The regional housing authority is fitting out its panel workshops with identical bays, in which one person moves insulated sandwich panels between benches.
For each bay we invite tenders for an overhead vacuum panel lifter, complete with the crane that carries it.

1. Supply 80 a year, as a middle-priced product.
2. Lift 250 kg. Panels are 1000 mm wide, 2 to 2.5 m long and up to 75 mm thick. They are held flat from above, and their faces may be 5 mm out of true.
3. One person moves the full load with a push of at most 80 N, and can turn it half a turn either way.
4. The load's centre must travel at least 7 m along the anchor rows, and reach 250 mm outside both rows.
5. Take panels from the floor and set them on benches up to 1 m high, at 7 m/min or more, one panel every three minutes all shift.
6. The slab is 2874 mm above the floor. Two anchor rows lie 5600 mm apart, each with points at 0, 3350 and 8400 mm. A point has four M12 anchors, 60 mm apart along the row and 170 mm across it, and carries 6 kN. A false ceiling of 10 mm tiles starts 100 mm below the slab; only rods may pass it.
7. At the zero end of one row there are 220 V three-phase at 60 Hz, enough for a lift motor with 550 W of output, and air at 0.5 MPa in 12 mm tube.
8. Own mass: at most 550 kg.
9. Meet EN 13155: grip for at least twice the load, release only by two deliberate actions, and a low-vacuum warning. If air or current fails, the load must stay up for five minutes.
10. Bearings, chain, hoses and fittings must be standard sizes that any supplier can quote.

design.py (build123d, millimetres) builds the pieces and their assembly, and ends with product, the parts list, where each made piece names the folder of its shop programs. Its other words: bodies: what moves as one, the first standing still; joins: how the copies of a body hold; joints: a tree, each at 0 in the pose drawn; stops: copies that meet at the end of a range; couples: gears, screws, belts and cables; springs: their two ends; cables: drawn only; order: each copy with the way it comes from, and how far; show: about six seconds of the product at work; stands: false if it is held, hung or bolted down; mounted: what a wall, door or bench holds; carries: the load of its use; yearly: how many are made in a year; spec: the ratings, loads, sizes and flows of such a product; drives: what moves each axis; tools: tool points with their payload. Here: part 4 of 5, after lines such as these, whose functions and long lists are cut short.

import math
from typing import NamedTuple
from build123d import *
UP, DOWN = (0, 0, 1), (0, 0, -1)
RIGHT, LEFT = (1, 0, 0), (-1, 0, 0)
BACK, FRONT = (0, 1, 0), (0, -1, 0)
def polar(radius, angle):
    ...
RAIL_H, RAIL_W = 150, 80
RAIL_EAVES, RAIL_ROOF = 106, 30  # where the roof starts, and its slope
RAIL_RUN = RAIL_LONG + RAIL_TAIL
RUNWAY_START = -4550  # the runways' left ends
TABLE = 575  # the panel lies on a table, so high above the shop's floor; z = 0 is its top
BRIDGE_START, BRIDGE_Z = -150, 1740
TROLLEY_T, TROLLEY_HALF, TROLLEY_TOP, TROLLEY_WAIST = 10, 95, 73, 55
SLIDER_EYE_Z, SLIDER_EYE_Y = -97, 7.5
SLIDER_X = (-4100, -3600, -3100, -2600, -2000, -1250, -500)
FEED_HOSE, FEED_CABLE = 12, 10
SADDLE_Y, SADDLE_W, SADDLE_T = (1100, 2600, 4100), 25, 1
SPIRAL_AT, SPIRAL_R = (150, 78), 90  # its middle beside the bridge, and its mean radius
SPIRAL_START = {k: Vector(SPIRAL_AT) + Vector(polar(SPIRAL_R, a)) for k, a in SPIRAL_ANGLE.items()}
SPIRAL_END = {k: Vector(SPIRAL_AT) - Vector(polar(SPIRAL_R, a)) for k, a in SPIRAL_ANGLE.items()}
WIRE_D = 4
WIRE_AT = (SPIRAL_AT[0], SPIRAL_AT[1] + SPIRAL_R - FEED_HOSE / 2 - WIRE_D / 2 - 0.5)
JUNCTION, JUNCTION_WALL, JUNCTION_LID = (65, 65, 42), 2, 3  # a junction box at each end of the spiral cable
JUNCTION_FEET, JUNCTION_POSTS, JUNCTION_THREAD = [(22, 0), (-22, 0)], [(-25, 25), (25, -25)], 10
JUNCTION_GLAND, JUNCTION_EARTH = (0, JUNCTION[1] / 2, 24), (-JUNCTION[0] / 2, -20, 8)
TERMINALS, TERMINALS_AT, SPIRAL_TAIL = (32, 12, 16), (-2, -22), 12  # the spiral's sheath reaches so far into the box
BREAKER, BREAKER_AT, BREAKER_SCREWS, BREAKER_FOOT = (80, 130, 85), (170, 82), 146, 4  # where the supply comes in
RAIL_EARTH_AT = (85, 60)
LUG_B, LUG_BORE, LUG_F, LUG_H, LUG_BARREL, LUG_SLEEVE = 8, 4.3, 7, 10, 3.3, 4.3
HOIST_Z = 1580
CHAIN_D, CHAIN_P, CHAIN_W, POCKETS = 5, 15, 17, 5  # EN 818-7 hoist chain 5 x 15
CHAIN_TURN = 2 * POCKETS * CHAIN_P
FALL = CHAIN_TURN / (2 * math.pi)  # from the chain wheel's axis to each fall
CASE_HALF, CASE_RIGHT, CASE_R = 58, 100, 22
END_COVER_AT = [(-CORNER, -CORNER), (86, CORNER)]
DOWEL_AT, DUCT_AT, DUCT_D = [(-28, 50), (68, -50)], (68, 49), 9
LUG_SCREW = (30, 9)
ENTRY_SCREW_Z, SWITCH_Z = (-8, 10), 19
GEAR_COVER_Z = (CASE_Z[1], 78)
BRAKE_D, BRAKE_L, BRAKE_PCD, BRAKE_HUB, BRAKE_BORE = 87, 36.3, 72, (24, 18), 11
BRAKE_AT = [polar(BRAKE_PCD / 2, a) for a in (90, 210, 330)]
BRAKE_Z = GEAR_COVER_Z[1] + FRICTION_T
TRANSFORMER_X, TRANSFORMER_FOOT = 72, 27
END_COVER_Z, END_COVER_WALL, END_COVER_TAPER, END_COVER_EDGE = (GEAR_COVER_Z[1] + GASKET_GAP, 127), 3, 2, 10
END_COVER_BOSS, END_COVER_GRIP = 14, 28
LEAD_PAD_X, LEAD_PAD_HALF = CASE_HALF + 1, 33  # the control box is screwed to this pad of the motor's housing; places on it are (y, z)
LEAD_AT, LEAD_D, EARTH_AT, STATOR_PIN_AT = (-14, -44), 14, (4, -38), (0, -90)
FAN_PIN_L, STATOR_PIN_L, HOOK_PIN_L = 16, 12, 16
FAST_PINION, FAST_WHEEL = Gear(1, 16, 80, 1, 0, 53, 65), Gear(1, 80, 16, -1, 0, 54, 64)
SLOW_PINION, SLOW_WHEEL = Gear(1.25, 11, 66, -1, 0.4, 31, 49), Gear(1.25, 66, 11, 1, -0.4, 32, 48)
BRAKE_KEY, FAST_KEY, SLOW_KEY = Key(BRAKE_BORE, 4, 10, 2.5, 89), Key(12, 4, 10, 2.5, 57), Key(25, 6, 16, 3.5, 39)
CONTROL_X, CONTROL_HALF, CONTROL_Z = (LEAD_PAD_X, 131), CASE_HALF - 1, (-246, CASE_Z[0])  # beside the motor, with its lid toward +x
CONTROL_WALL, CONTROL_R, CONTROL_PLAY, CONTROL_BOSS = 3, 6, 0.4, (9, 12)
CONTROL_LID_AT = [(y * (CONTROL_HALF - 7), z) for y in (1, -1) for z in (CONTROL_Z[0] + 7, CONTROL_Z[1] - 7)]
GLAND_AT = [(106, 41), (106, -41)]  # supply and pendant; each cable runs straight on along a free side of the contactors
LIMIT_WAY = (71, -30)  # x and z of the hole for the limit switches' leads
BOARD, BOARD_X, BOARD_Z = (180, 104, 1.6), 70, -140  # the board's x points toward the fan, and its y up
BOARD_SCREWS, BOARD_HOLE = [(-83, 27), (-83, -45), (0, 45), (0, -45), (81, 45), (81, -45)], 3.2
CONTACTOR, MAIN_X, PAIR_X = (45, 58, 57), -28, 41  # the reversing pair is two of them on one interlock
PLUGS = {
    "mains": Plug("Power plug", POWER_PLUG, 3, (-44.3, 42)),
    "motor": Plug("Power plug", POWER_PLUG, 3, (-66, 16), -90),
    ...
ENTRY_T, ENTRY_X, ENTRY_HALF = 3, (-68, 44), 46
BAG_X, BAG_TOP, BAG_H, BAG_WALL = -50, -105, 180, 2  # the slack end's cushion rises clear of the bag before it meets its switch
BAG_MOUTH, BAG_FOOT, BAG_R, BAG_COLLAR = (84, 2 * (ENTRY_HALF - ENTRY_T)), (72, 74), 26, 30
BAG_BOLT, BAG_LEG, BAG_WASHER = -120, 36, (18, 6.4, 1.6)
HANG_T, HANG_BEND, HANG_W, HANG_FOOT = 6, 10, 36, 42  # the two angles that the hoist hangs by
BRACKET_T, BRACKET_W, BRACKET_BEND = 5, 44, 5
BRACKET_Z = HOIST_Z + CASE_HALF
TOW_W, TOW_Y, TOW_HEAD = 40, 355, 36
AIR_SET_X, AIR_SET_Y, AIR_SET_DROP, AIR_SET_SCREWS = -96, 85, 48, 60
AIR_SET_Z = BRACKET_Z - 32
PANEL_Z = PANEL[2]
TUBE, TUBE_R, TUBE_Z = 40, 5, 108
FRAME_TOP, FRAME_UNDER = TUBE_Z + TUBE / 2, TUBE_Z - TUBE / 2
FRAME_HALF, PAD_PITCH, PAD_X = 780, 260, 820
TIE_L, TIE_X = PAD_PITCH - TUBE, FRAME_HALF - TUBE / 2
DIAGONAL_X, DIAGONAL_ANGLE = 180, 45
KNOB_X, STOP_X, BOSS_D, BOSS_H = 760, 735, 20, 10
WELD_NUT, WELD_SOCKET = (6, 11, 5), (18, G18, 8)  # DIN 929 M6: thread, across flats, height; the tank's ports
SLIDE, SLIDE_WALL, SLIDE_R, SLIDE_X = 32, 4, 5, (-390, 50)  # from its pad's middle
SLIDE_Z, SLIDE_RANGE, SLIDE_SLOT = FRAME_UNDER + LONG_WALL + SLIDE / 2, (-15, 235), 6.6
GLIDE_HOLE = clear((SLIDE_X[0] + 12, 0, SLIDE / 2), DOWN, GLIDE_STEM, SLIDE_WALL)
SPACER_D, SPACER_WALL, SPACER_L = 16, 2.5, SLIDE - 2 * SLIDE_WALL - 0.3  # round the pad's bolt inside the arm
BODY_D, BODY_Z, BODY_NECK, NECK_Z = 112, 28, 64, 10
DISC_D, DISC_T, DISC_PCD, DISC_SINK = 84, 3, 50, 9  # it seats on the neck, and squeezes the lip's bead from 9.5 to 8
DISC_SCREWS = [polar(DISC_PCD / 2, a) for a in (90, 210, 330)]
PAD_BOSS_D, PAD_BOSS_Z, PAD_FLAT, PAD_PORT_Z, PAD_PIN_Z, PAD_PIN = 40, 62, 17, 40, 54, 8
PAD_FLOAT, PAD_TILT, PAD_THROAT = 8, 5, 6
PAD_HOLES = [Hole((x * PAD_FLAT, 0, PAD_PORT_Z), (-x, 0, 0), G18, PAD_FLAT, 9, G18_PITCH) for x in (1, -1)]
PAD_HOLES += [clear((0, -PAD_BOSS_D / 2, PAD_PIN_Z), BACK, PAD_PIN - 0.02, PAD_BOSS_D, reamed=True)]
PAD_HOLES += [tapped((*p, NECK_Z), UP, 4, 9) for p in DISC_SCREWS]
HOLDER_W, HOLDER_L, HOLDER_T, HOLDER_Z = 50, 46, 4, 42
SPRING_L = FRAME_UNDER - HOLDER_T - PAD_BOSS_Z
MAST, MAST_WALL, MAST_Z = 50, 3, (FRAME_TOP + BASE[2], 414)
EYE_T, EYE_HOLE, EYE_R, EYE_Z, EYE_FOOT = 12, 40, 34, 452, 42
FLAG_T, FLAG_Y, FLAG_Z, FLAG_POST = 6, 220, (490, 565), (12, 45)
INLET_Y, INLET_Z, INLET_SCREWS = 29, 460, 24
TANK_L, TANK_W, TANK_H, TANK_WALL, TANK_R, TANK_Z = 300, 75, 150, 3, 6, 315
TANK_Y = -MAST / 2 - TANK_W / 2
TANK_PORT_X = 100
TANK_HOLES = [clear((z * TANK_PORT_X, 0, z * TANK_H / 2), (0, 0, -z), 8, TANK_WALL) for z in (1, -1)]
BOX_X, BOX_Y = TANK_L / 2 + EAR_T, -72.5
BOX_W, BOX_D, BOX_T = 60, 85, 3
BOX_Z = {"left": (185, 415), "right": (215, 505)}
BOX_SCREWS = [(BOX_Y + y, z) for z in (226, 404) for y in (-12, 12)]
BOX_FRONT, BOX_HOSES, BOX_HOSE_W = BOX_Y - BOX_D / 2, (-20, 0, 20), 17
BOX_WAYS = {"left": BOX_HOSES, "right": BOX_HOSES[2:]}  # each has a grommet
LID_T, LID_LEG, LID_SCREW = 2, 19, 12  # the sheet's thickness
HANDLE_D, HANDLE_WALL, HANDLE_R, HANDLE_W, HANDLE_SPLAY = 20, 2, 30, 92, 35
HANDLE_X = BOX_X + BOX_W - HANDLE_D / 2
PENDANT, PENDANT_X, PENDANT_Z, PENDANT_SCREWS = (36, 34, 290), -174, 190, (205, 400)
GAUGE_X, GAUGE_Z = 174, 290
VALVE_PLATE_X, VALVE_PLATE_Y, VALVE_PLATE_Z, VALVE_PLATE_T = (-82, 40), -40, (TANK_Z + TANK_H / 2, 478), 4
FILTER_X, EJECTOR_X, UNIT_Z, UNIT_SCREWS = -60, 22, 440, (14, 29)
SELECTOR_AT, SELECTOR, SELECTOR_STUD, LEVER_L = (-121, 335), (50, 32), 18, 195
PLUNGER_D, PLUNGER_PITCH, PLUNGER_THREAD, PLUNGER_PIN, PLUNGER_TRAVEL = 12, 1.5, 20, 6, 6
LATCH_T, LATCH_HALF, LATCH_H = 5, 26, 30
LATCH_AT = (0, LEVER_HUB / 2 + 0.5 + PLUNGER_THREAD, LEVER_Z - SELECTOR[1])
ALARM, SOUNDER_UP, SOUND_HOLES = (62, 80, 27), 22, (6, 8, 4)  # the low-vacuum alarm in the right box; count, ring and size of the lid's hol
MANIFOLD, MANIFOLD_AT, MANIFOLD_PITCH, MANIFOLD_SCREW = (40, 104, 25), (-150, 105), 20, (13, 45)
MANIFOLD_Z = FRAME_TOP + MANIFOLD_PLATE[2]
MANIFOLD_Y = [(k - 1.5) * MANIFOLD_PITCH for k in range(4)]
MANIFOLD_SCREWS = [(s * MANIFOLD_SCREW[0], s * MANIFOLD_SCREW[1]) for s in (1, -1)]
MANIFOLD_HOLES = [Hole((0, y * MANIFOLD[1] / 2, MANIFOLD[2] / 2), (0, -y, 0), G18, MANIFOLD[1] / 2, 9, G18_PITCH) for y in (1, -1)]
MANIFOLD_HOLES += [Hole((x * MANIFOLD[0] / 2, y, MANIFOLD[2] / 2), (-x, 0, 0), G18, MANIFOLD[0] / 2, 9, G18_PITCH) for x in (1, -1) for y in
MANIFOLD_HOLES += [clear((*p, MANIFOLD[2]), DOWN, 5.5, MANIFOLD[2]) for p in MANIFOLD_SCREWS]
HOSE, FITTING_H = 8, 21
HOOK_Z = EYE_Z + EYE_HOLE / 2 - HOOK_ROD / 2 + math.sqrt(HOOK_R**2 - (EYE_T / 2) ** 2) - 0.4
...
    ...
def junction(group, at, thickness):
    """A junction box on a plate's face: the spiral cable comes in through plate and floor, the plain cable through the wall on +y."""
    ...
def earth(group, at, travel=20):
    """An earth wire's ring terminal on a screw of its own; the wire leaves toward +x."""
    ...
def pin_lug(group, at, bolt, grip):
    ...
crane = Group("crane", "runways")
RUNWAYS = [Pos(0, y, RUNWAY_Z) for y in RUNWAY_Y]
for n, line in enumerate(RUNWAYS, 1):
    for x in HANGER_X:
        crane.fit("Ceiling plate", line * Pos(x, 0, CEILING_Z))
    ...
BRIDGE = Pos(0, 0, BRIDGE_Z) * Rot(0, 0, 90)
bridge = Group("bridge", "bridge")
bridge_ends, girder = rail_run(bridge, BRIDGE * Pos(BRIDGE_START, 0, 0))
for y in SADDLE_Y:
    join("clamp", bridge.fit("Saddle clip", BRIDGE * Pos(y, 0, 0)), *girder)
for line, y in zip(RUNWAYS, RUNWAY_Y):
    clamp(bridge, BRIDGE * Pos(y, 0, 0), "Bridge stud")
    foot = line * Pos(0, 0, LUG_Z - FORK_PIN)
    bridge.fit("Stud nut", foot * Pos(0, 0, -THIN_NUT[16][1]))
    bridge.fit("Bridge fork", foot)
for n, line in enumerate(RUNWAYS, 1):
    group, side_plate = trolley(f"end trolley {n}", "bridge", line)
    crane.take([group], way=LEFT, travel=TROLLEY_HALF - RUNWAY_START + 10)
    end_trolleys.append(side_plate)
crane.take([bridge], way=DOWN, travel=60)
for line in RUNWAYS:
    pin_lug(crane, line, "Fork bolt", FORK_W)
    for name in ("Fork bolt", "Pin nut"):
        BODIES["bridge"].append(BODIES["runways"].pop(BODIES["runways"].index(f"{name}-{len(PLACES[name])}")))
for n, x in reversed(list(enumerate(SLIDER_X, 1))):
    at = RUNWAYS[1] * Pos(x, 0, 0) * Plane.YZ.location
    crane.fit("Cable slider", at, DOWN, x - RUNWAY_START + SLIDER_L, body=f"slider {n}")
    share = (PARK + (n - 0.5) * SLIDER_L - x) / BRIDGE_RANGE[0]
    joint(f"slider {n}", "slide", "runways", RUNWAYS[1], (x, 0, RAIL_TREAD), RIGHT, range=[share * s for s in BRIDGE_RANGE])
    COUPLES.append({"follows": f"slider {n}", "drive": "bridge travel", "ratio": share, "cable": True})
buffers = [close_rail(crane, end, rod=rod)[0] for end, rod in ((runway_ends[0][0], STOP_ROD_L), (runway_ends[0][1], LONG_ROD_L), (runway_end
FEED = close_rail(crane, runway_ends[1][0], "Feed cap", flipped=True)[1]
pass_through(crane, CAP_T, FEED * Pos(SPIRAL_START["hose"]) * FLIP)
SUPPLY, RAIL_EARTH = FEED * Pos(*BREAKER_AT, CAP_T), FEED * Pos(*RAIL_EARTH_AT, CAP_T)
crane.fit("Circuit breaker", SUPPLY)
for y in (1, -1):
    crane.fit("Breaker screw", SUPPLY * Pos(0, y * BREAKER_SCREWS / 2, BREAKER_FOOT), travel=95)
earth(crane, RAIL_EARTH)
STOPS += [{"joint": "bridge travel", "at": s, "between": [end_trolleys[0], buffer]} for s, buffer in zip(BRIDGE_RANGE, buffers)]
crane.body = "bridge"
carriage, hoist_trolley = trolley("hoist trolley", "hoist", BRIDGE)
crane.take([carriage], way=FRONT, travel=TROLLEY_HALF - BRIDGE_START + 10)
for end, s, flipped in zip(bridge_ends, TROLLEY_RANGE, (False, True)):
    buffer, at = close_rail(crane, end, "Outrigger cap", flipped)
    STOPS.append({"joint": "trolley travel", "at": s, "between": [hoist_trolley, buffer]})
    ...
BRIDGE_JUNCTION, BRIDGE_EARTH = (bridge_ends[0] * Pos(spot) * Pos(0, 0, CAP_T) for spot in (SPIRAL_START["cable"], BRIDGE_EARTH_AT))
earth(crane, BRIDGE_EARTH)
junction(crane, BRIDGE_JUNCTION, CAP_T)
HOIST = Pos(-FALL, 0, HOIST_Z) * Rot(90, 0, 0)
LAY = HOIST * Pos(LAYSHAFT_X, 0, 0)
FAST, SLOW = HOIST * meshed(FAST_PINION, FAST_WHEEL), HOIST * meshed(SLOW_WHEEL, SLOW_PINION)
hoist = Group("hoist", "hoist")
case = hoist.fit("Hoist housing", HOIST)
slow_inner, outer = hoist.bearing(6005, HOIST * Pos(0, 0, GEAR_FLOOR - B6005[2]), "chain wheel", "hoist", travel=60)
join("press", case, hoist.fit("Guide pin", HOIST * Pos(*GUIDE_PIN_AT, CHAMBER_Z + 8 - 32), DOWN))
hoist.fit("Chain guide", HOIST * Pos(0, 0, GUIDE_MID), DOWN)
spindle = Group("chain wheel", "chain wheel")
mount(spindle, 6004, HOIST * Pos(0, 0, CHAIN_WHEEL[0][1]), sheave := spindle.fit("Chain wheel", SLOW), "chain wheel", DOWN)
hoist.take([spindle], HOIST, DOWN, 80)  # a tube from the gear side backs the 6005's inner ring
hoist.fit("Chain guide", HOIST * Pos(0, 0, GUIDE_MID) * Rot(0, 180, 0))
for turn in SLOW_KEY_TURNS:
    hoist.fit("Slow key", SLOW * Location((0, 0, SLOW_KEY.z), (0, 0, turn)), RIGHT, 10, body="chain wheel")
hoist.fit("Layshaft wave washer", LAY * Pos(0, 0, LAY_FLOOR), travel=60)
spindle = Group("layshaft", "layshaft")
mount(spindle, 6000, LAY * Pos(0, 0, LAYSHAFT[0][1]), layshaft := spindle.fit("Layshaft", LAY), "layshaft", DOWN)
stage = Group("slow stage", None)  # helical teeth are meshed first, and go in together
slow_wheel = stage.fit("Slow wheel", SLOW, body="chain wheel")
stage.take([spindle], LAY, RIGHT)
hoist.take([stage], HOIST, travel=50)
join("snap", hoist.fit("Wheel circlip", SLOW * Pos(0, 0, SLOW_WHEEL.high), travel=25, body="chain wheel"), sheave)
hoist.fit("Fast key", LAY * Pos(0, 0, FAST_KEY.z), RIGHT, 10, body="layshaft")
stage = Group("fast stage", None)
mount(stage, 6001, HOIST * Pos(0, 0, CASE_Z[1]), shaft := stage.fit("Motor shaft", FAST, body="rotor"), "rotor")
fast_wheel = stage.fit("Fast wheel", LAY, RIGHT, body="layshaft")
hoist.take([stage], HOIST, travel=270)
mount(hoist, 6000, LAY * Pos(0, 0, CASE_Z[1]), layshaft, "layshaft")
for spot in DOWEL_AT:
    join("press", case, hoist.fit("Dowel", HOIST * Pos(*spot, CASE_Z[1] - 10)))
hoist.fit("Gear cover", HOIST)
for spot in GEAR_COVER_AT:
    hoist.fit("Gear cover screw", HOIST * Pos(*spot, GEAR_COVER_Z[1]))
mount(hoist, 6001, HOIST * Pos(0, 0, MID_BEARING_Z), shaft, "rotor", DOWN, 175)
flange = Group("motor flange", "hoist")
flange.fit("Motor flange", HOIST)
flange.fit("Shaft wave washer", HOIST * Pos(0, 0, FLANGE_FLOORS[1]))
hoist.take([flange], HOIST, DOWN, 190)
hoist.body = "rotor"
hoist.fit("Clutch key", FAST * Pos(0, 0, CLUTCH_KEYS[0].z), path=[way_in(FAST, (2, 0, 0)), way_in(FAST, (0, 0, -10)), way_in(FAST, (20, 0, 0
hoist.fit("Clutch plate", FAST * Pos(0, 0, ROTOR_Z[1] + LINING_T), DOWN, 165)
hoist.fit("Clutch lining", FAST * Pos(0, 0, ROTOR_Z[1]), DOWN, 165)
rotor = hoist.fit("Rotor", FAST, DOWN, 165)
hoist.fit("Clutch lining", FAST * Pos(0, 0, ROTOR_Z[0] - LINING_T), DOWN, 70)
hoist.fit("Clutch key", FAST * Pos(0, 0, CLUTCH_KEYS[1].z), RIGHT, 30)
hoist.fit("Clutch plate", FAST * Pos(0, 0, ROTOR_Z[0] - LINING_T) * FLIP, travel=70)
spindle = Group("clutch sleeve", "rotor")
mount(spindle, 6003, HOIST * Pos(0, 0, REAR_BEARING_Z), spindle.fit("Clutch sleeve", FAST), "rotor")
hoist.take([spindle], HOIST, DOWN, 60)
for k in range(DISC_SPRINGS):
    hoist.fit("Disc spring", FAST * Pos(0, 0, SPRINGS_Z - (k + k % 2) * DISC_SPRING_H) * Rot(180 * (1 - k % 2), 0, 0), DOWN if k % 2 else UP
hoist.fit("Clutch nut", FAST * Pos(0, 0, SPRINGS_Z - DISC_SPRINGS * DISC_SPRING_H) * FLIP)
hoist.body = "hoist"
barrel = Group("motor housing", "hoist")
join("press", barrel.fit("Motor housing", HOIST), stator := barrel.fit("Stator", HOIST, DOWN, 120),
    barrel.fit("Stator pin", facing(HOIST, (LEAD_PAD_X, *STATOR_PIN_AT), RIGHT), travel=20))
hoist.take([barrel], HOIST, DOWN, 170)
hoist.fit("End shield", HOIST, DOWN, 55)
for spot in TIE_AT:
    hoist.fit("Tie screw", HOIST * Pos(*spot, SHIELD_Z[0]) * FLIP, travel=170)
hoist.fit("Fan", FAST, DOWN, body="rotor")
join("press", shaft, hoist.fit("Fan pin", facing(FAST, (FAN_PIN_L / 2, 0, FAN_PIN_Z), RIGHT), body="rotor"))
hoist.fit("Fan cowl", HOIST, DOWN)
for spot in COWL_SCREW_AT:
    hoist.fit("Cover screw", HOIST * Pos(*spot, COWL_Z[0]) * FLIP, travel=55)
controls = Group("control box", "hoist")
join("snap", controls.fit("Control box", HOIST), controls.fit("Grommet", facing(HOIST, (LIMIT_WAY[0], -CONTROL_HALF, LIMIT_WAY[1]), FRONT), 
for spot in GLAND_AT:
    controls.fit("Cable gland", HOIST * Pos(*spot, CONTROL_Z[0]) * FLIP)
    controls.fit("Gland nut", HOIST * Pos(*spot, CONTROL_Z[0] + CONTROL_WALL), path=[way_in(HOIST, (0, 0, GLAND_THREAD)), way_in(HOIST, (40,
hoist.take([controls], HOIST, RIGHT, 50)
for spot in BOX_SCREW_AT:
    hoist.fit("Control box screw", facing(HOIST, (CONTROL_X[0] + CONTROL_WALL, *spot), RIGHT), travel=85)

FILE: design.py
HOIST_EARTH = facing(HOIST, (LEAD_PAD_X, *EARTH_AT), RIGHT, BACK)
earth(hoist, HOIST_EARTH, 85)
BOARD_AT = facing(HOIST, (BOARD_X, 0, BOARD_Z), RIGHT, DOWN)
board, ON_BOARD = Group("relay board", "hoist"), BOARD_AT * Pos(0, 0, BOARD[2])
laminate = board.fit("Relay board", BOARD_AT)
for piece, spot, turn in [("Main contactor", (MAIN_X, 0), 0), ("Reversing contactor", (PAIR_X, 0), 0)] + [(p.piece, p.at, p.turn) for p in PLUGS.values()]:
    join("solder", laminate, board.fit(piece, ON_BOARD * Location((*spot, 0), (0, 0, turn)), travel=60))
hoist.take([board], BOARD_AT, travel=70)
for spot in BOARD_SCREWS:
    hoist.fit("Board screw", ON_BOARD * Pos(*spot), travel=75)

hoist.fit("Friction plate", HOIST * Pos(0, 0, GEAR_COVER_Z[1]))
hoist.fit("Brake key", FAST * Pos(0, 0, BRAKE_KEY.z), RIGHT, 10, body="rotor")
brake = [copy(piece, body, at * Pos(0, 0, BRAKE_Z)) for piece, body,
    at in (("Brake body", "hoist", HOIST), ("Brake armature", "hoist", HOIST), ("Brake disc", "rotor", FAST))]
hoist.put(brake, HOIST)
for spot in BRAKE_AT:
    hoist.fit("Brake screw", HOIST * Pos(*spot, BRAKE_Z + BRAKE_L), travel=50)
hoist.fit("Transformer", HOIST * Pos(TRANSFORMER_X, 0, GEAR_COVER_Z[1]))
for y in (1, -1):
    hoist.fit("Transformer screw", HOIST * Pos(TRANSFORMER_X, y * TRANSFORMER_FOOT, GEAR_COVER_Z[1] + 2), travel=55)
hoist.fit("Cover gasket", HOIST * Pos(0, 0, GEAR_COVER_Z[1]), travel=50)
hoist.fit("End cover", HOIST, travel=50)
for spot in END_COVER_AT:
    hoist.fit("End cover screw", HOIST * Pos(*spot, END_COVER_Z[0] + END_COVER_GRIP), travel=60)
hoist.fit("Control lid", HOIST, RIGHT, 20)
for spot in CONTROL_LID_AT:
    hoist.fit("Control lid screw", facing(HOIST, (CONTROL_X[1] + CONTROL_WALL, *spot), RIGHT), travel=20)

BELLY = facing(HOIST, (0, -CASE_HALF, 0), BACK, RIGHT)
hoist.fit("Entry plate", BELLY, DOWN)
for z in ENTRY_SCREW_Z:
    hoist.fit("Entry screw", BELLY * Pos(0, -z, -ENTRY_T) * FLIP)
for x in (1, -1):
    hoist.fit("Limit switch", BELLY * Pos(x * FALL, -SWITCH_Z, -ENTRY_T) * FLIP)
BAG = BELLY * Pos(BAG_X, 0, BAG_TOP + CASE_HALF)
bag = Group("chain bag", "hoist")
pile, z = [bag.fit("Chain bag", BAG)], BAG_WALL - BAG_H
for piece, height in (("Chain stop", CHAIN_STOP[1]), ("Slack spring", SLACK_SPRING_L), ("Chain cushion", CUSHION[2])):
    pile.append(bag.fit(piece, BAG * Pos(0, 0, z), travel=BAG_H + 10))
    join("rests", pile[-1], pile[-2])
    z += height
join("glue", pile[0], bag.fit("Bag jacket", BAG, DOWN, BAG_H))
hoist.take([bag], way=DOWN)
for y in (1, -1):
    hoist.fit("Bag screw", facing(BAG, (0, y * ENTRY_HALF, BAG_BOLT - BAG_TOP), (0, y, 0)))
    inside = facing(BAG, (0, y * (BAG_MOUTH[1] / 2 - BAG_WALL), BAG_BOLT - BAG_TOP), (0, -y, 0))
    for piece, z in (("Bag washer", 0), ("Bag nut", BAG_WASHER[2])):
        hoist.fit(piece, inside * Pos(0, 0, z), path=[[0, -20 * y, 0], [0, 0, 26], [-90, 0, 0]])
TOP = Pos(0, 0, BRACKET_Z)
hoist.fit("Service bracket", TOP, travel=60)
for side in (TOP, TOP * Rot(0, 0, 180)):
    hoist.fit("Hoist angle", side * Pos(0, 0, BRACKET_T))
    for y in (1, -1):
        hoist.fit("Angle screw", side * Pos(LUG_SCREW[0], y * LUG_SCREW[1], BRACKET_T + HANG_T))
hoist.fit("Air set", Pos(AIR_SET_X, AIR_SET_Y, AIR_SET_Z), LEFT)
for y in (1, -1):
    hoist.fit("Air set screw", facing(Location(), (AIR_SET_X - AIR_SET[0], AIR_SET_Y + y * AIR_SET_SCREWS / 2, AIR_SET_Z), LEFT), travel=55)
TOW_UNION, TOW_JUNCTION = (facing(TOP, (SPIRAL_END[k].X, TOW_Y + BRACKET_T, TOW_Z), BACK, RIGHT) for k in ("hose", "cable"))
pass_through(hoist, BRACKET_T, TOW_UNION)
junction(hoist, TOW_JUNCTION, BRACKET_T)
crane.take([hoist], way=DOWN, travel=200)

crane.body = "hoist"
pin_lug(crane, BRIDGE, "Hoist bolt", TROLLEY_T + 2 * HANG_T)
for strand in ("Spiral hose", "Spiral cable"):
    crane.steps.append({"put": [copy(strand, "bridge", Location())], "in_place": "threaded"})
JUNCTIONS = {"bridge": BRIDGE_JUNCTION, "hoist": TOW_JUNCTION}
for body, at in JUNCTIONS.items():
    crane.fit("Junction lid", at * Pos(0, 0, JUNCTION[2]), body=body)
    for spot in JUNCTION_POSTS:
        crane.fit("Junction screw", at * Pos(*spot, JUNCTION[2] + JUNCTION_LID), body=body)

LIFT_RANGE, WIND = [-600, TABLE + PANEL_Z], -360 / CHAIN_TURN  # down to the shop's floor; the chain wheel's degrees for each mm paid out
joint("chain wheel", "hinge", "hoist", HOIST, (0, 0, 0), UP, range=sorted(WIND * s for s in LIFT_RANGE))
joint("layshaft", "hinge", "hoist", LAY, (0, 0, 0), UP)
joint("rotor", "hinge", "hoist", HOIST, (0, 0, 0), UP)
FAST_RATIO, SLOW_RATIO = FAST_WHEEL.teeth / FAST_PINION.teeth, SLOW_WHEEL.teeth / SLOW_PINION.teeth
COUPLES += [
    {"follows": "lift", "drive": "chain wheel", "ratio": 1 / WIND, "drum": sheave},
    {"follows": "layshaft", "drive": "chain wheel", "ratio": -SLOW_RATIO, "between": [layshaft, slow_wheel]},
    {"follows": "rotor", "drive": "layshaft", "ratio": -FAST_RATIO, "between": [shaft, fast_wheel]},
]
CHAIN_EXIT = (0, 0, HOIST_Z - CASE_HALF - ENTRY_T)
joint("lift", "cord", "hoist", Location(), CHAIN_EXIT, DOWN, moves="hook block", range=LIFT_RANGE)

# ---------------------------------------------------------------- lifter

lifter = Group("lifter", "lifter")
MID = LIFTER * Pos(0, 0, TUBE_Z)
ROWS = (-PAD_PITCH, 0, PAD_PITCH)
ENDS = (LIFTER, LIFTER * Rot(0, 0, 180))
long_tubes = {y: lifter.fit("Long tube", MID * Pos(0, y)) for y in ROWS}
for y in (-PAD_PITCH, PAD_PITCH):
    for x in (-TIE_X, 0, TIE_X):
        join("weld", lifter.fit("Tie", MID * Pos(x, y / 2) * Rot(0, 0, 90), travel=50), long_tubes[0], long_tubes[y])
diagonals = {}
for x in (1, -1):
    for y in (1, -1):
        at = MID * Pos(x * DIAGONAL_X, y * PAD_PITCH / 2) * Rot(0, 0, x * y * DIAGONAL_ANGLE)
        diagonals[x, y] = lifter.fit("Right diagonal" if x == y else "Left diagonal", at, travel=50)
        join("weld", diagonals[x, y], long_tubes[0], long_tubes[y * PAD_PITCH])
for x in (-KNOB_X, KNOB_X):
    for y in ROWS:
        join("weld", lifter.fit("Knob boss", LIFTER * Pos(x, y, FRAME_TOP)), long_tubes[y])
        join("weld", lifter.fit("Weld nut", LIFTER * Pos(math.copysign(STOP_X, x), y, FRAME_UNDER) * FLIP), long_tubes[y])
for y in (-PAD_PITCH, PAD_PITCH):
    join("weld", lifter.fit("Pad stud", LIFTER * Pos(0, y, FRAME_UNDER) * FLIP), long_tubes[y])
join("weld", lifter.fit("Manifold plate", LIFTER * Pos(*MANIFOLD_AT, FRAME_TOP)), diagonals[-1, 1])
join("weld", base := lifter.fit("Mast base", LIFTER * Pos(0, 0, FRAME_TOP)), long_tubes[0], "Tie-2", "Tie-5")
join("weld", mast := lifter.fit("Mast", LIFTER), base)
join("weld", mast_cap := lifter.fit("Mast cap", LIFTER * Pos(0, 0, MAST_Z[1])), mast)
join("weld", eye := lifter.fit("Lifting eye", LIFTER * Plane.YZ.offset(-EYE_T / 2).location, BACK), mast_cap)
join("weld", lifter.fit("Upper plate", LIFTER * Plane.YZ.offset(-MAST / 2 - FLAG_T).location, DOWN), mast)

vessel = Group("tank", "lifter")  # welded tight, and leak-tested
TANK = LIFTER * Pos(0, TANK_Y, TANK_Z)
tank = vessel.fit("Tank", TANK)
join("weld", tank, vessel.fit("Short ear", LIFTER * Plane.YZ.offset(-BOX_X).location, DOWN), vessel.fit("Tall ear", LIFTER * Plane.YZ.offset(TANK_L / 2).location))
VALVES = LIFTER * Plane.XZ.offset(-VALVE_PLATE_Y).location
join("weld", tank, vessel.fit("Valve plate", VALVES, BACK))
SELECT = LIFTER * Plane.XZ.offset(TANK_W / 2 - TANK_Y).location * Pos(*SELECTOR_AT)
for s in (SELECTOR_STUD, -SELECTOR_STUD):
    join("weld", tank, vessel.fit("Selector stud", SELECT * Pos(s, s)))
PORTS = [facing(TANK, hole.at, -Vector(hole.along), RIGHT) for hole in TANK_HOLES]
for port in PORTS:
    join("weld", tank, vessel.fit("Weld socket", port))
lifter.take([vessel], LIFTER, FRONT)
join("weld", tank, mast)

for piece, port in zip(("Safety valve", "Fitting"), PORTS):
    lifter.fit(piece, port * Pos(0, 0, WELD_SOCKET[2]), travel=20)
selector = lifter.unit([("Selector valve", None), ("Selector lever", "selector")], SELECT, travel=50)
joint("selector", "hinge", "lifter", SELECT, (0, 0, 0), UP, range=[0, 90], holds_by=selector, after={"latch": PLUNGER_TRAVEL})  # grip at 0, off at 45, blow-off at 90
lifter.fit("Latch bracket", SELECT * Pos(0, 0, SELECTOR[1]))
for s in (SELECTOR_STUD, -SELECTOR_STUD):
    lifter.fit("Selector nut", SELECT * Pos(s, s, SELECTOR[1] + LATCH_T))
LATCH = facing(SELECT * Pos(0, 0, SELECTOR[1]), LATCH_AT, BACK, RIGHT)
lifter.unit([("Plunger body", None), ("Plunger pin", "latch")], LATCH)
joint("latch", "slide", "lifter", LATCH, (0, 0, 0), UP, range=[0, PLUNGER_TRAVEL], holds_by="hand")
for piece, x, size in (("Vacuum filter", FILTER_X, FILTER), ("Ejector", EJECTOR_X, EJECTOR)):
    lifter.fit(piece, VALVES * Pos(x, UNIT_Z + size[1] / 2, VALVE_PLATE_T))
    for z in UNIT_SCREWS:
        lifter.fit("Valve screw", VALVES * Pos(x, UNIT_Z + z, VALVE_PLATE_T + size[2]))
INLET_AT = facing(LIFTER, (-MAST / 2 - FLAG_T, INLET_Y, INLET_Z), LEFT, FRONT)
lifter.fit("Inlet valve", INLET_AT)
for z in (1, -1):
    lifter.fit("Inlet screw", INLET_AT * Pos(0, z * INLET_SCREWS / 2, INLET[2]))
block = Group("manifold", "lifter")
MANIFOLD_ON = LIFTER * Pos(*MANIFOLD_AT, MANIFOLD_Z)
block.fit("Manifold", MANIFOLD_ON)
for hole in MANIFOLD_HOLES:
    if hole.tap:
        block.fit("Fitting", facing(MANIFOLD_ON, hole.at, -Vector(hole.along), UP), travel=20)
lifter.take([block])
for spot in MANIFOLD_SCREWS:
    lifter.fit("Manifold screw", MANIFOLD_ON * Pos(*spot, MANIFOLD[2]))

for side, s in (("left", -1), ("right", 1)):
    box, floor = Group(f"{side} box", "lifter"), facing(LIFTER, (s * BOX_X, BOX_Y, 0), (s, 0, 0), (0, s, 0))
    grip = LIFTER * Pos(s * HANDLE_X, BOX_FRONT - HANDLE_D / 2) * Rot(0, 0, s * HANDLE_SPLAY - 90)
    join("weld", tray := box.fit(f"{side.title()} box", floor), box.fit(f"{side.title()} handle", grip, RIGHT))
    for x in BOX_WAYS[side]:
        join("snap", box.fit("Grommet", facing(floor, (x, BOX_Z[side][0], BOX_HOSE_W), FRONT), travel=10), tray)
    lifter.take([box], floor)
    if side == "left":
        lifter.fit("Release valve", floor * Pos(0, BOX_SCREWS[0][1] + RELEASE_UP, BOX_T), travel=70)
        pendant = facing(LIFTER, (PENDANT_X, BOX_FRONT, PENDANT_Z), FRONT, RIGHT)
        buttons = [copy("Stop button" if k == "stop" else "Push button", "lifter", pendant * Pos(0, y, PENDANT[1])) for k, y in PENDANT_BUTTONS.items()]
        lifter.put([copy("Pendant", "lifter", pendant), *buttons], path=[way_in(pendant, (0, 0, 1)), way_in(pendant, (0, 400, 0))])
        for z in PENDANT_SCREWS:
            lifter.fit("Pendant screw", pendant * Pos(0, z - PENDANT_Z, PENDANT[1]), travel=50)
            inside = pendant * Pos(0, z - PENDANT_Z, -BOX_T) * FLIP
            lifter.fit("Pendant nut", inside, path=[way_in(inside, (0, 0, 8.2)), way_in(floor, (0, 0, 60))])
    else:
        gauge = facing(LIFTER, (GAUGE_X, BOX_FRONT, GAUGE_Z), FRONT, RIGHT)
        lifter.unit([("Vacuum gauge", None), ("Gauge dial", None), ("Gauge glass", None)], gauge)
        lifter.fit("Gauge nut", gauge * Pos(0, 0, -BOX_T) * FLIP, path=[way_in(gauge, (0, 0, -20)), way_in(floor, (0, 0, 60))])
        lifter.fit("Vacuum alarm", floor * Pos(0, BOX_SCREWS[-1][1], BOX_T), travel=70)
    for n, (y, z) in enumerate(BOX_SCREWS):
        piece, grip = {("left", 0): ("Release screw", RELEASE[2]), ("right", 1): ("Alarm screw", ALARM[2])}.get((side, n // 2), ("Box screw", 0))
        lifter.fit(piece, floor * Pos(s * (y - BOX_Y), z, BOX_T + grip), travel=70)
    lifter.fit(f"{side.title()} lid", floor)
    for z, way in zip(BOX_Z[side], (FRONT, BACK)):
        lifter.fit("Lid screw", facing(floor, (0, z, BOX_W - LID_SCREW), way), travel=15)


def pad(group, at, carrier):
    """Hangs a sprung pad in a holder, whose nut is on; its fitting points to -x."""
    name = f"pad {len(PLACES.get('Pad body', [])) + 1}"
    holder = group.fit("Pad holder", at, DOWN)
    group.fit("Pad nut", at * Pos(0, 0, FRAME_UNDER - HOLDER_T) * FLIP, travel=50)
    spring = group.fit("Pad spring", at * Pos(0, 0, PAD_BOSS_Z), DOWN, 50)
    cup = Group(name, name)
    body = cup.fit("Pad body", at)
    lip = cup.fit("Pad lip", at, DOWN, 20)
    cup.fit("Lip disc", at * Pos(0, 0, NECK_Z - DISC_T), DOWN, 20)
    for spot in DISC_SCREWS:
        cup.fit("Disc screw", at * Pos(*spot, NECK_Z - DISC_T) * FLIP, travel=20)
    cup.fit("Pad plug", facing(at, PAD_HOLES[0].at, RIGHT, UP), travel=50)
    cup.fit("Fitting", facing(at, PAD_HOLES[1].at, LEFT, UP), travel=50)
    group.take([cup], at, DOWN, 50)
    join("press", body, pin := group.fit("Pad pin", facing(at, (0, -HOLDER_W / 2, PAD_PIN_Z), BACK), travel=55, body=name))
    joint(name, "turn-slide", carrier, at, (0, 0, PAD_PIN_Z), UP, about=way_in(at, BACK), range={"slide": [0, PAD_FLOAT], "turn": [-PAD_TILT, PAD_TILT]},
        after={f"{name}.slide": PAD_FLOAT})
    STOPS.extend({"joint": f"{name}.slide", "at": s, "between": [pin, holder]} for s in (0, PAD_FLOAT))
    SPRINGS.append({"copy": spring, "from": [carrier, list(place(at, (0, 0, PAD_BOSS_Z + SPRING_L)))], "to": [name, list(place(at, (0, 0, PAD_BOSS_Z)))]})
    PADS.append((name, carrier, at, body, lip))


SPRINGS, PADS = [], []
for end in ENDS:
    for y in ROWS:
        at, name = end * Pos(PAD_X, y), f"arm {len(PLACES.get('Slide tube', [])) + 1}"
        arm = Group(name, name)
        tube = arm.fit("Slide tube", at * Pos(0, 0, SLIDE_Z))
        join("snap", arm.fit("Tail glide", at * Pos(0, 0, SLIDE_Z) * Pos(GLIDE_HOLE.at), travel=10), tube)
        arm.fit("Tube spacer", at * Pos(0, 0, SLIDE_Z - SLIDE / 2 + SLIDE_WALL), RIGHT, SLIDE_X[1] + SPACER_D)
        arm.fit("Pad bolt", at * Pos(0, 0, SLIDE_Z + SLIDE / 2), travel=55)
        join("press", tube, arm.fit("Tube plug", facing(at, (SLIDE_X[1], 0, SLIDE_Z), RIGHT, BACK), travel=20))
        arm.fit("Holder shim", at * Pos(0, 0, FRAME_UNDER), DOWN)
        pad(arm, at, name)
        lifter.take([arm], end, RIGHT, -SLIDE_X[0])
        stop = lifter.fit("Stop screw", end * Pos(STOP_X, y, FRAME_UNDER - WELD_NUT[2]) * FLIP, travel=15)
        _, stud = lifter.unit([("Star knob", None), ("Knob stud", None)], end * Pos(KNOB_X, y, SLIDE_Z + SLIDE / 2 + KNOB[3]))
        joint(name, "slide", "lifter", at, (0, 0, SLIDE_Z), RIGHT, range=list(SLIDE_RANGE), holds_by=[stud, tube])
        STOPS += [{"joint": name, "at": s, "between": [tube, stop]} for s in SLIDE_RANGE]
for end in ENDS:
    pad(lifter, end * Pos(0, PAD_PITCH), "lifter")

HOOK = LIFTER * Pos(0, 0, HOOK_Z)
hook_block = Group("hook block", "hook block")
hook_block.fit("Hook block", HOOK)
hook, _ = hook_block.unit([("Hook", "lifter"), ("Hook latch", "lifter")], HOOK, DOWN)
hook_block.unit([("Thrust housing washer", None), ("Thrust balls", "thrust balls"), ("Thrust shaft washer", "lifter")], HOOK * Pos(0, 0, BLOCK_FLOOR))
joint("thrust balls", "hinge", "hook block", HOOK, (0, 0, BLOCK_FLOOR), UP)
hook_block.fit("Hook nut", HOOK * Pos(0, 0, HOOK_NUT_Z), body="lifter")
join("press", hook, hook_block.fit("Hook pin", facing(HOOK, (HOOK_PIN_L / 2, 0, HOOK_PIN_Z), RIGHT), body="lifter"))
anchor = hook_block.fit("Chain anchor", HOOK)
for spot in BLOCK_SCREWS:
    hook_block.fit("Anchor screw", HOOK * Pos(*spot, ANCHOR[1][2]))
chain_end = hook_block.fit("Chain end", HOOK * Pos(0, 0, ANCHOR_PIN_Z - 3))
shoulder = facing(HOOK, (0, PIN_L - ANCHOR[2][0] / 2, ANCHOR_PIN_Z), FRONT)
anchor_pin = hook_block.fit("Anchor pin", shoulder, travel=45)
hook_block.fit("Pin washer", shoulder * FLIP, travel=15)
hook_block.fit("Anchor nut", shoulder * FLIP * Pos(0, 0, PIN_WASHER[2]), travel=15)
join("linked", chain_end, anchor_pin)
join("rests", buffer_spring := hook_block.fit("Buffer spring", HOOK * Pos(0, 0, ANCHOR[2][2]), travel=50), anchor)
join("rests", hook_block.fit("Chain cushion", HOOK * Pos(0, 0, ANCHOR[2][2] + BUFFER_SPRING_L)), buffer_spring)
join("linked", hook, eye)
lifter.take([hook_block], path=[way_in(HOOK, (40, 0, 0)), [0, 0, 250]], turn={"at": list(HOOK.position), "axis": way_in(HOOK, BACK), "angle": 125})
crane.take([lifter], way=DOWN, travel=100)
crane.steps.append({"put": [copy("Coiled hose", "hoist", Location())], "in_place": "threaded"})
joint("swivel", "hinge", "hook block", HOOK, (0, 0, BLOCK_FLOOR), UP, moves="lifter", range=[-180, 180], holds_by="hand")
crane.fit("Panel", LIFTER, DOWN, body="lifter")


# ================================================================ hoses, cables and chain
# Ties hold them at the sliders, and guide them under the frame; the ties are left off


def via(body, frame, *points):
    return [[body, [round(v, 1) for v in place(frame, p)]] for p in points]


def cable(d, finish, *runs):
    return {"d": d, "finish": finish, "through": [point for run in runs for point in run]}


WORLD, BLACK, EARTH = Location(), "black rubber", "#9ac020 plastic"
FESTOON_SAG, FESTOON_LOOP = (640, 640, 640, 640, 580, 580, 580), 165
JUNCTION_ENTRY = [(0, y, JUNCTION_GLAND[2]) for y in (14, 40, 60, 95)]  # from the sheath's end out through the gland


def feed(strand, d, side):
    """From the inlet on the far runway through the sliders and along the bridge's roof and head to the spiral."""
    line, y, start = RUNWAYS[1], side * SLIDER_EYE_Y, SPIRAL_START[strand]
    if strand == "hose":
        runs = via("runways", FEED * Pos(start), (0, 0, 12), (0, 0, 60), (0, -70, 130))
    else:
        runs = via("runways", SUPPLY * Pos(-BREAKER[0] / 4, -BREAKER[1] / 2, BREAKER[2] / 2), (0, -1, 0), (0, -30, 0), (0, -90, 5))
    for n, (before, x) in enumerate(zip((RUNWAY_START, *SLIDER_X), SLIDER_X), 1):
        eye = [(x + s, y, SLIDER_EYE_Z) for s in (-20, 0, 20)]
        if n % 2 == 0:
            path = [(x - 90, y, SLIDER_EYE_Z - 90), *eye, (x + 90, y, SLIDER_EYE_Z - 90)]
        else:  # it lies in a loop
            r, z = FESTOON_LOOP, SLIDER_EYE_Z - FESTOON_LOOP
            path = [(x, y - 25, z - r - 20), (x + r, y - 20, z), (x + 0.7 * r, y, z + 0.7 * r), *eye[::-1], (x - 0.7 * r, y, z + 0.7 * r), (x - r, y + 20, z),
                (x, y + 25, z - r - 20)]
        runs += via(f"slider {n}", line, ((before + x) / 2, y, -FESTOON_SAG[n - 1]), *path)
    far, roof = BRIDGE_START + RAIL_RUN, (RAIL_W / 2 - 7 + 6 * side, RAIL_EAVES + 15.5 - 3 * side)
    runs += via("bridge", Pos(0, 0, BRIDGE_Z), (-250 - 10 * side, far - 250, 10 * side), (-110, far + 70, 110 + 10 * side), (start.X - 50, far + 170, start.Y), (start.X, far + 110, start.Y),
        (start.X, far + 40, start.Y), (start.X, far - 10, start.Y))
    if strand == "cable":
        runs += via("bridge", Pos(0, 0, BRIDGE_Z), (start.X, far - 80, start.Y), (start.X - 40, far - 220, start.Y + 25))
    head = (side * (FEED_HOSE + FEED_CABLE - d) / 2, RAIL_H + d / 2)
    climb = [(roof[0] + 2, 550, roof[1] + 4), (roof[0], 400, RAIL_H - 4), (head[0] + 16, 250, head[1] + 4), (head[0], 100, head[1])]  # round the head's edge
    top = [(x, SADDLE_Y[-1] + y, z) for x, y, z in climb] + [(head[0], y, head[1]) for y in range(SADDLE_Y[-1], SADDLE_Y[0] - 1, -500)]
    top += [(x, SADDLE_Y[0] - y, z) for x, y, z in climb[::-1]]
    runs += via("bridge", Pos(0, 0, BRIDGE_Z), *[(roof[0] + 12 * (y > far - 500), y, roof[1]) for y in (far - 420, far - 560, far - 700, far - 900, 5500, 5000)],
        *top, *[(roof[0], y, roof[1]) for y in (400, 280)])
    arch = [(roof[0], 330, 160), (roof[0] + 10, 240, 265), (start.X / 2, 110, 325)]
    if strand == "hose":
        arch += [(start.X - 25, -30, 290), (start.X, -92, 210), (start.X, -75, start.Y + 8), (start.X, -45, start.Y), (start.X, -22, start.Y)]
    runs += via("bridge", Pos(0, BRIDGE_START, BRIDGE_Z), *arch)
    if strand == "cable":
        runs += via("bridge", BRIDGE_JUNCTION, (-35, 160, -15), *JUNCTION_ENTRY[::-1])
    return cable(d, BLACK, runs)


def pad_hose(number, side, port, *way):
    """From a port of the manifold down through the frame and along its underside to a pad."""
    name, carrier, at, *_ = PADS[number]
    x, y, z = MANIFOLD_AT[0] + side * (MANIFOLD[0] / 2 + FITTING_H), MANIFOLD_AT[1] + MANIFOLD_Y[port], MANIFOLD_Z + MANIFOLD[2] / 2
    mouth = -PAD_FLAT - FITTING_H
    start = via("lifter", LIFTER, (x - side * 15, y, z), (x + side * 6, y, z), (x + side * 38, y, z - 13), (x + side * 52, y, z - 45), *way)
    return cable(HOSE, BLACK, start, via(carrier, at, (mouth - 75, 0, PAD_PORT_Z + 14)), via(name, at, (mouth - 20, 0, PAD_PORT_Z), (mouth + 15, 0, PAD_PORT_Z)))


RUN = FRAME_UNDER - HOSE / 2 - 2  # the pads' hoses lie under the tubes; each arm's has a bight under the frame's middle for its travel
ARM_Y, ALARM_PORT_Z = PAD_PITCH, BOX_SCREWS[-1][1] - ALARM[1] / 2 + 8
SELECTOR_Y, UNIT_Y, LEFT_HOSES = TANK_Y - TANK_W / 2 - SELECTOR[1] / 2, VALVE_PLATE_Y - VALVE_PLATE_T - FILTER[2] / 2, -BOX_X - BOX_HOSE_W
AIR = [
    cable(FEED_HOSE, "#164a96 plastic", via("hoist", WORLD, *[(SPIRAL_END["hose"].X, TOW_Y + y, BRACKET_Z + TOW_Z) for y in (8, 40)], (203, TOW_Y + 78, 1712),
        (200, TOW_Y + 48, 1668), (170, 325, 1660), (90, 280, 1660), (-25, 255, 1634), (-98, 218, 1610), AIR_PORT + Vector(0, 75, 0),
        AIR_PORT + Vector(0, 36, 0))),
    # inlet to selector
    cable(HOSE, BLACK, via("lifter", LIFTER, (INLET_X, INLET_Y, 438), (INLET_X, INLET_Y, 420), (-62, 26, 388), (-100, 8, 388), (-116, -30, 412),
        (-121, -75, 418), (-121, -108, 402), (-121, SELECTOR_Y, 372), (-121, SELECTOR_Y, 352))),
    # selector to ejector
    cable(HOSE, BLACK, via("lifter", LIFTER, (-104, SELECTOR_Y, 335), (-80, SELECTOR_Y, 335), (-45, -117, 355), (-34, -110, 400), (-32, -85, 434),
        (-14, -62, 446), (5, UNIT_Y, 446), (17, UNIT_Y, 446))),
    # ejector to safety valve
    cable(HOSE, BLACK, via("lifter", LIFTER, (27, UNIT_Y, 478), (55, UNIT_Y, 478), (88, -61, 471), (TANK_PORT_X, TANK_Y, 444), (TANK_PORT_X, TANK_Y, 423))),
    # tank to release valve
    cable(HOSE, BLACK, via("lifter", LIFTER, (-TANK_PORT_X, TANK_Y, 226), (-TANK_PORT_X, TANK_Y, 190), (-110, -66, 158), (-136, -69, 146), (-162, -72, 158),
        (LEFT_HOSES, BOX_Y, 184), (LEFT_HOSES, BOX_Y, 218))),
    # blow-off air
    cable(HOSE, BLACK, via("lifter", LIFTER, (-121, SELECTOR_Y, 318), (-121, SELECTOR_Y, 280), (-112, -118, 190), (-118, -114, 156), (-142, -104, 142),
        (-164, -96, 156), (LEFT_HOSES, BOX_Y - 20, 184), (LEFT_HOSES, BOX_Y - 20, 218))),
    # release valve to filter
    cable(HOSE, BLACK, via("lifter", LIFTER, (LEFT_HOSES, BOX_Y + 20, 218), (LEFT_HOSES, BOX_Y + 20, 184), (-172, -43, 156), (-174, -16, 144), (-174, 12, 165),
        (-165, 14, 260), (-140, 0, 380), (-125, -30, 432), (-100, -56, 446), (-80, UNIT_Y, 446), (-68, UNIT_Y, 446))),
    # filter to manifold
    cable(HOSE, BLACK, via("lifter", LIFTER, (-68, UNIT_Y, 478), (-85, UNIT_Y, 478), (-120, -45, 474), (-135, 0, 440), (-132, 20, 330), (-140, -8, 220),
        (-148, -16, 175), (-150, 2, 151), (-150, 28, 147), (-150, 47, 147))),
    # manifold to alarm, and on to the gauge
    cable(HOSE, BLACK, via("lifter", LIFTER, (-150, 163, 147), (-150, 185, 147), (-132, 214, 145), (-90, 210, 140), (40, 110, 136), (150, 20, 137),
        (172, -35, 155), *[(-LEFT_HOSES, BOX_Y + 20, z) for z in (190, 215, 250, ALARM_PORT_Z)])),
    cable(HOSE, BLACK, via("lifter", LIFTER, *[(-LEFT_HOSES, BOX_Y, z) for z in (ALARM_PORT_Z, 352)], (172, -70, 320), (173, -77, 298), (GAUGE_X, -98, GAUGE_Z), (GAUGE_X, -108, GAUGE_Z))),
    pad_hose(0, 1, 0, (-35, 55, 72), (-45, -15, 52), (-110, -75, 44), (-118, -160, 44), (-45, -190, 46), (80, -185, 46), (200, -225, 74),
        (320, -ARM_Y + 8, RUN), (480, -ARM_Y, RUN), (620, -ARM_Y, RUN - 4)),
    pad_hose(1, 1, 2, (-35, 105, 72), (20, 70, 60), (50, -40, 58), (100, -160, 58), (195, -155, 58), (230, -55, 66), (295, -5, RUN), (400, 0, RUN), (620, 0, RUN - 4)),
    pad_hose(2, 1, 3, (-35, 135, 72), (30, 125, 72), (75, 60, 72), (100, -15, 74), (160, -35, 74), (200, 25, 72), (215, 150, 74), (260, 235, 80),
        (330, ARM_Y - 4, RUN), (480, ARM_Y, RUN), (620, ARM_Y, RUN - 4)),
    pad_hose(3, -1, 3, (-240, 138, 66), (-208, 138, 45), (-152, 138, 42), (-118, 175, 42), (-156, 212, 42), (-245, 228, 46), (-330, 250, 74),
        (-400, ARM_Y, RUN), (-500, ARM_Y, RUN), (-620, ARM_Y, RUN - 4)),
    pad_hose(4, -1, 1, (-240, 92, 66), (-205, 80, 46), (-146, 48, 44), (-146, -20, 44), (-220, -38, 48), (-320, -10, 76), (-450, 0, RUN), (-620, 0, RUN - 4)),
    pad_hose(5, -1, 0, (-245, 50, 68), (-235, -20, 66), (-175, -65, 62), (-135, -150, 62), (-180, -230, 66), (-280, -255, 80), (-380, -ARM_Y, RUN),
        (-500, -ARM_Y, RUN), (-620, -ARM_Y, RUN - 4)),
    pad_hose(6, -1, 2, (-258, 135, 68), (-240, 205, 62), (-175, 250, 58)),
    pad_hose(7, 1, 1, (-40, 70, 58), (0, 0, 44), (75, -70, 42), (160, -125, 42), (200, -200, 52), (165, -255, 58)),
]


def plug(name, pole=None):
    """The end of a lead, from above into one pole of a plug, or into its middle."""
    _, (pitch, _, (_, top)), poles, at, turn = PLUGS[name]
    along = pitch * ((poles - 1) / 2 if pole is None else pole)
    return via("hoist", ON_BOARD * Location((*at, top), (0, 0, turn)), (along, 0, 3), (along, 0, 0))


def through_duct(angle, *start):
    return via("hoist", HOIST, *start) + via("hoist", HOIST * Pos(*DUCT_AT) * Pos(*polar(2, angle)), *[(0, 0, z) for z in (82, 70, 30, 0, -15)])

# Supplies. 220 V three-phase, 3 A (14 A to start), from the circuit breaker on the far runway by 4 x 1.5 mm2: festoon, the bridge's junction
# box, spiral, the trolley's junction box, J1 of the relay board. The earth core has a screw on the far runway, one on the bridge and one on the
# motor's housing, in whose bare bore the stator is shrunk and pinned. The building's isolator is left out.
# 24 V DC (mean), 1.1 A, from the 28 V transformer (J3, J4, fuses F1 and F2) and the board's rectifier, for the contactors and the brake.
# Motor: J2, 3 x 0.75 mm2, from the reversing contactors K2 (up) and K3 (down), 9 A AC-3, which lock each other mechanically and by their break
# contacts. The main contactor K1 is in series with them, and drops at every release and limit, so one welded contactor does not keep it running.
# Thermal contact: J8. It and the pendant's stop button (J6) are in series ahead of buttons, coils and brake; the vacuum is left alone.
# Brake: J5, through K1's make contact and the relays K4 and K5, whose coils lie across the motor's terminals: it opens only on three live phases.
# Limit switches: J7, each in series with its button. There is no encoder. The low-vacuum alarm has its own 9 V cell. Air: 0.5 MPa, 12 mm hose.
SHEATH_Z, PENDANT_SHEATH_Z = BOARD_Z - 25, CONTROL_Z[0] + 20  # where the two cables' sheaths end inside the control box
ELECTRICS = [
    feed("hose", FEED_HOSE, -1),
    feed("cable", FEED_CABLE, 1),
    *[  # in each junction box the four cores of either cable are drawn as one
        cable(3, "brown plastic", via(body, at, *way))
        for body, at in JUNCTIONS.items()
        for way in (
            [JUNCTION_ENTRY[0], (2, 3, 27), (6, -9, 32), (8, -19, 27), (8, TERMINALS_AT[1], JUNCTION_WALL + TERMINALS[2])],
            [(0, 0, SPIRAL_TAIL), (-1, -0.5, 20), (-2.5, -4, 27), (-5, -11, 30), (-7.5, -18.5, 26.5), (-9, TERMINALS_AT[1], JUNCTION_WALL + TERMINALS[2])],
        )
    ],
    cable(FEED_CABLE, BLACK, via("hoist", TOW_JUNCTION, *JUNCTION_ENTRY[:3]), via("hoist", WORLD, (94, TOW_Y + 17, 1645), (86, TOW_Y - 20, 1624)),
        via("hoist", HOIST, *[(*GLAND_AT[0], z) for z in (-295, -270, -230, SHEATH_Z)])),
    *[
        cable(3, f"{colour} plastic", via("hoist", HOIST, (GLAND_AT[0][0] + x, GLAND_AT[0][1] + y, SHEATH_Z), (GLAND_AT[0][0] + x + 1, GLAND_AT[0][1] + 2 * y, z - 32),
            (111, 42 + 1.5 * y, z - 14), (106.5, 42 + 0.5 * y, z - 4)), plug("mains", pole))
        for pole, (colour, x, y, z) in enumerate((("brown", 2, 2, -96), ("black", -2, 1, -103), ("grey", -2, -2, -111)))
    ],
    cable(3, EARTH, via("hoist", HOIST_EARTH, (LUG_F + LUG_H, 0, 2.2), (LUG_F + LUG_H + 6, 0, 4)),
        via("hoist", HOIST, (69, 34, -38), (81, 37, -40), (102, 35, -55), (115, 35, -90), (114, 36, -130), (GLAND_AT[0][0] + 2, GLAND_AT[0][1] - 2, SHEATH_Z))),
    cable(
        FEED_CABLE,
        BLACK,
        via("hoist", HOIST, *[(*GLAND_AT[1], z) for z in (PENDANT_SHEATH_Z, -255, -275)]),
        via("hoist", WORLD, (81, 308, 1520), (78, 305, 1475), (68, 235, 1445), (58, 120, 1425), (55, 20, 1370), (42, -14, 1285), (40, -40, 1195), (55, -115, 1065),
            (50, -150, 935), (15, -135, 895), (-5, -105, 985), (-5, -80, 1125), (-35, -75, 1170), (-70, -85, 1105)),
        via("lifter", LIFTER, (-125, -105, 800), *[(PENDANT_X, BOX_FRONT - PENDANT[1] / 2, PENDANT_Z + PENDANT[2] + z) for z in (90, 35, 1)]),
    ),
    cable(4, "grey plastic", via("hoist", HOIST, (*GLAND_AT[1], PENDANT_SHEATH_Z), (105.5, -41.5, -215), (101, -42.5, -204)), plug("pendant")),
    cable(3, EARTH, via("runways", RAIL_EARTH, (LUG_F + LUG_H, 0, 2.2), (LUG_F + LUG_H + 8, 0, 3), (BREAKER_AT[0] - BREAKER[0] / 2 - RAIL_EARTH_AT[0], 0, 12))),
    cable(3, EARTH, via("bridge", BRIDGE_EARTH, (LUG_F + LUG_H, 0, 2.2), (LUG_F + LUG_H + 6, -1, 3)),
        via("bridge", BRIDGE_JUNCTION, *[(x, *JUNCTION_EARTH[1:]) for x in (-37, -30, TERMINALS_AT[0] - TERMINALS[0] / 2)])),
    cable(6, BLACK, via("hoist", HOIST, *[(x, LEAD_AT[0] + 2, LEAD_AT[1]) for x in (44.5, 62, 80)], (97, -14, -44), (112, -13, -48), (118, -3, -58), (111, 6, -69)), plug("motor")),
    cable(3, "white plastic", via("hoist", HOIST, *[(x, LEAD_AT[0] - 3, LEAD_AT[1]) for x in (42.8, 55, 66)], (82, -21, -44), (99, -31, -53), (108, -37, -80),
        (108, -39, -125), (102, -42, -147)), plug("thermal")),
    cable(3, "grey plastic", through_duct(0, (72, TRANSFORMER[1] / 2, 102), (71, 42, 98)),
        via("hoist", HOIST, (71, 49, -23), (78, 48, -31), (95, 46, -36), (107, 44, -46), (106, 42.5, -59)), plug("primary")),
    cable(3, "blue plastic", through_duct(120, (64, TRANSFORMER[1] / 2, 110), (64, 42, 104)),
        via("hoist", HOIST, (67, 49, -22), (68, 44, -29), (71, 32, -32), (78, 0, -28), (90, -28, -31), (102, -40, -48), (104, -42, -70), (101, -43, -84)), plug("secondary")),
    cable(3, "red plastic", through_duct(240, (*polar(BRAKE_D / 2, 50), 100), (56, 44, 96)),
        via("hoist", HOIST, (67, 46, -20), (67, 41, -25.5), (68, 30, -27), (72, 0, -23), (84, -30, -26), (95, -43, -42), (100, -44, -58), (98, -43, -69)), plug("brake")),
    *[
        cable(
            3,
            BLACK,
            via("hoist", HOIST, (x * FALL, -68, SWITCH_Z + 6), (x * FALL + 8, -68, SWITCH_Z + 17 - 2 * x), (52, -68, SWITCH_Z + 15 - 2 * x),
                (LIMIT_WAY[0] - 2 * x, -72, 10), (LIMIT_WAY[0] - 2 * x, -75, -18)),
            via("hoist", HOIST, (LIMIT_WAY[0] - 2 * x, -64, -29), (LIMIT_WAY[0] - 2 * x, -53, -30), (78 - x, -45 + x, -32 - 2 * x), (95, -47, -43 - 3 * x),
                (106, -49 - 2 * x, -62), (110 + 2 * x, -50 - x, -100), (109 + 2 * x, -48, -148 - 4 * x), (103, -44, -168 - 4 * x)),
            plug("limits", 1.5 + x),
        )
        for x in (1, -1)
    ],
]
CHAIN = [  # 5 x 15 load chain, drawn as a line
    cable(9, "blackened steel", via("hoist", WORLD, CHAIN_EXIT), via("hook block", HOOK, (0, 0, ANCHOR_PIN_Z + 3 * CHAIN_P))),
    cable(CHAIN_D, "blackened steel", via("hoist", HOIST, (FALL, -CASE_HALF - ENTRY_T, 0), (FALL, -15, 0), *[(*polar(FALL, a), 0) for a in range(0, 181, 30)],
        (-FALL, -15, 0), (-FALL, -CASE_HALF - ENTRY_T, 0))),
    cable(9, "blackened steel", via("hoist", HOIST, (-FALL, -CASE_HALF - ENTRY_T, 0), (-FALL, BAG_TOP - 10, 0), (BAG_X, BAG_TOP - 75, 0),
        (BAG_X, BAG_TOP - 95, 0), (BAG_X, BAG_TOP - BAG_H + BAG_WALL + CHAIN_STOP[1], 0))),
    cable(WIRE_D, "zinc steel", via("bridge", Pos(WIRE_AT[0], 0, BRIDGE_Z + WIRE_AT[1]), (0, BRIDGE_START + 32, 0), (0, BRIDGE_START + RAIL_RUN - 32, 0))),
]
SPRINGS += [
    {"copy": f"Spiral {k}-1", "from": ["bridge", [SPIRAL_AT[0], BRIDGE_START, BRIDGE_Z + SPIRAL_AT[1]]],
        "to": ["hoist", [SPIRAL_AT[0], TOW_Y, BRIDGE_Z + SPIRAL_AT[1]]]} for k in ("hose", "cable")
]
SPRINGS.append({"copy": "Coiled hose-1", "from": ["hoist", list(AIR_PORT - Vector(0, AIR_SET[1] / 2, 0))],
    "to": ["lifter", list(place(LIFTER, (INLET_X, INLET_Y, INLET_Z + INLET[1] / 2)))]})


def placed(piece, shape):
    return [at * shape for at in PLACES[piece]]


if __name__ == "__main__":
    assembly = Compound(children=[
        *placed("Rail half", make_rail_half()),  # Rail half
        *placed("Long rail half", make_long_rail_half()),  # Long rail half
        *placed("Tail rail half", make_tail_rail_half()),  # Tail rail half
        *placed("Joint sleeve", make_joint_sleeve()),  # Joint sleeve
        *placed("End cap", make_end_cap()),  # End cap
        *placed("Outrigger cap", make_outrigger_cap()),  # Outrigger cap
        *placed("Feed cap", make_feed_cap()),  # Feed cap
        *placed("Stop rod", make_stop_rod()),  # Stop rod
        *placed("Long stop rod", make_long_stop_rod()),  # Long stop rod
        *placed("Clamp half", make_clamp_half()),  # Clamp half
        *placed("Hanger stud", make_hanger_stud()),  # Hanger stud
        *placed("Bridge stud", make_bridge_stud()),  # Bridge stud
        *placed("Ceiling plate", make_ceiling_plate()),  # Ceiling plate
        *placed("Bridge fork", make_bridge_fork()),  # Bridge fork
        *placed("Trolley plate", make_trolley_plate()),  # Trolley plate
        *placed("Axle", make_axle()),  # Axle
        *placed("Wheel", make_wheel()),  # Wheel
        *placed("Cable slider", make_cable_slider()),  # Cable slider
        *placed("Hoist housing", make_hoist_housing()),  # Hoist housing
        *placed("Gear cover", make_gear_cover()),  # Gear cover
        *placed("Friction plate", make_friction_plate()),  # Friction plate
        *placed("Cover gasket", make_cover_gasket()),  # Cover gasket
        *placed("End cover", make_end_cover()),  # End cover
        *placed("Motor flange", make_motor_flange()),  # Motor flange
        *placed("Motor housing", make_motor_housing()),  # Motor housing
        *placed("End shield", make_end_shield()),  # End shield
        *placed("Fan", make_fan()),  # Fan
        *placed("Fan cowl", make_fan_cowl()),  # Fan cowl
        *placed("Motor shaft", make_motor_shaft()),  # Motor shaft
        *placed("Layshaft", make_layshaft()),  # Layshaft
        *placed("Fast wheel", make_fast_wheel()),  # Fast wheel
        *placed("Slow wheel", make_slow_wheel()),  # Slow wheel
        *placed("Chain wheel", make_chain_wheel()),  # Chain wheel
        *placed("Clutch plate", make_clutch_plate()),  # Clutch plate
        *placed("Clutch sleeve", make_clutch_sleeve()),  # Clutch sleeve
        *placed("Chain guide", make_chain_guide()),  # Chain guide
        *placed("Control box", make_control_box()),  # Control box
        *placed("Control lid", make_control_lid()),  # Control lid
        *placed("Relay board", make_relay_board()),  # Relay board
        *placed("Entry plate", make_entry_plate()),  # Entry plate
        *placed("Chain bag", make_chain_bag()),  # Chain bag
        *placed("Bag jacket", make_bag_jacket()),  # Bag jacket
        *placed("Hoist angle", make_hoist_angle()),  # Hoist angle
        *placed("Service bracket", make_service_bracket()),  # Service bracket
        *placed("Hook block", make_hook_block()),  # Hook block
        *placed("Chain anchor", make_chain_anchor()),  # Chain anchor
        *placed("Long tube", make_long_tube()),  # Long tube
        *placed("Tie", make_tie()),  # Tie
        *placed("Right diagonal", make_right_diagonal()),  # Right diagonal
        *placed("Left diagonal", make_left_diagonal()),  # Left diagonal
        *placed("Knob boss", make_knob_boss()),  # Knob boss
        *placed("Slide tube", make_slide_tube()),  # Slide tube
        *placed("Tube spacer", make_tube_spacer()),  # Tube spacer
        *placed("Holder shim", make_holder_shim()),  # Holder shim
        *placed("Pad holder", make_pad_holder()),  # Pad holder
        *placed("Pad body", make_pad_body()),  # Pad body
        *placed("Pad lip", make_pad_lip()),  # Pad lip
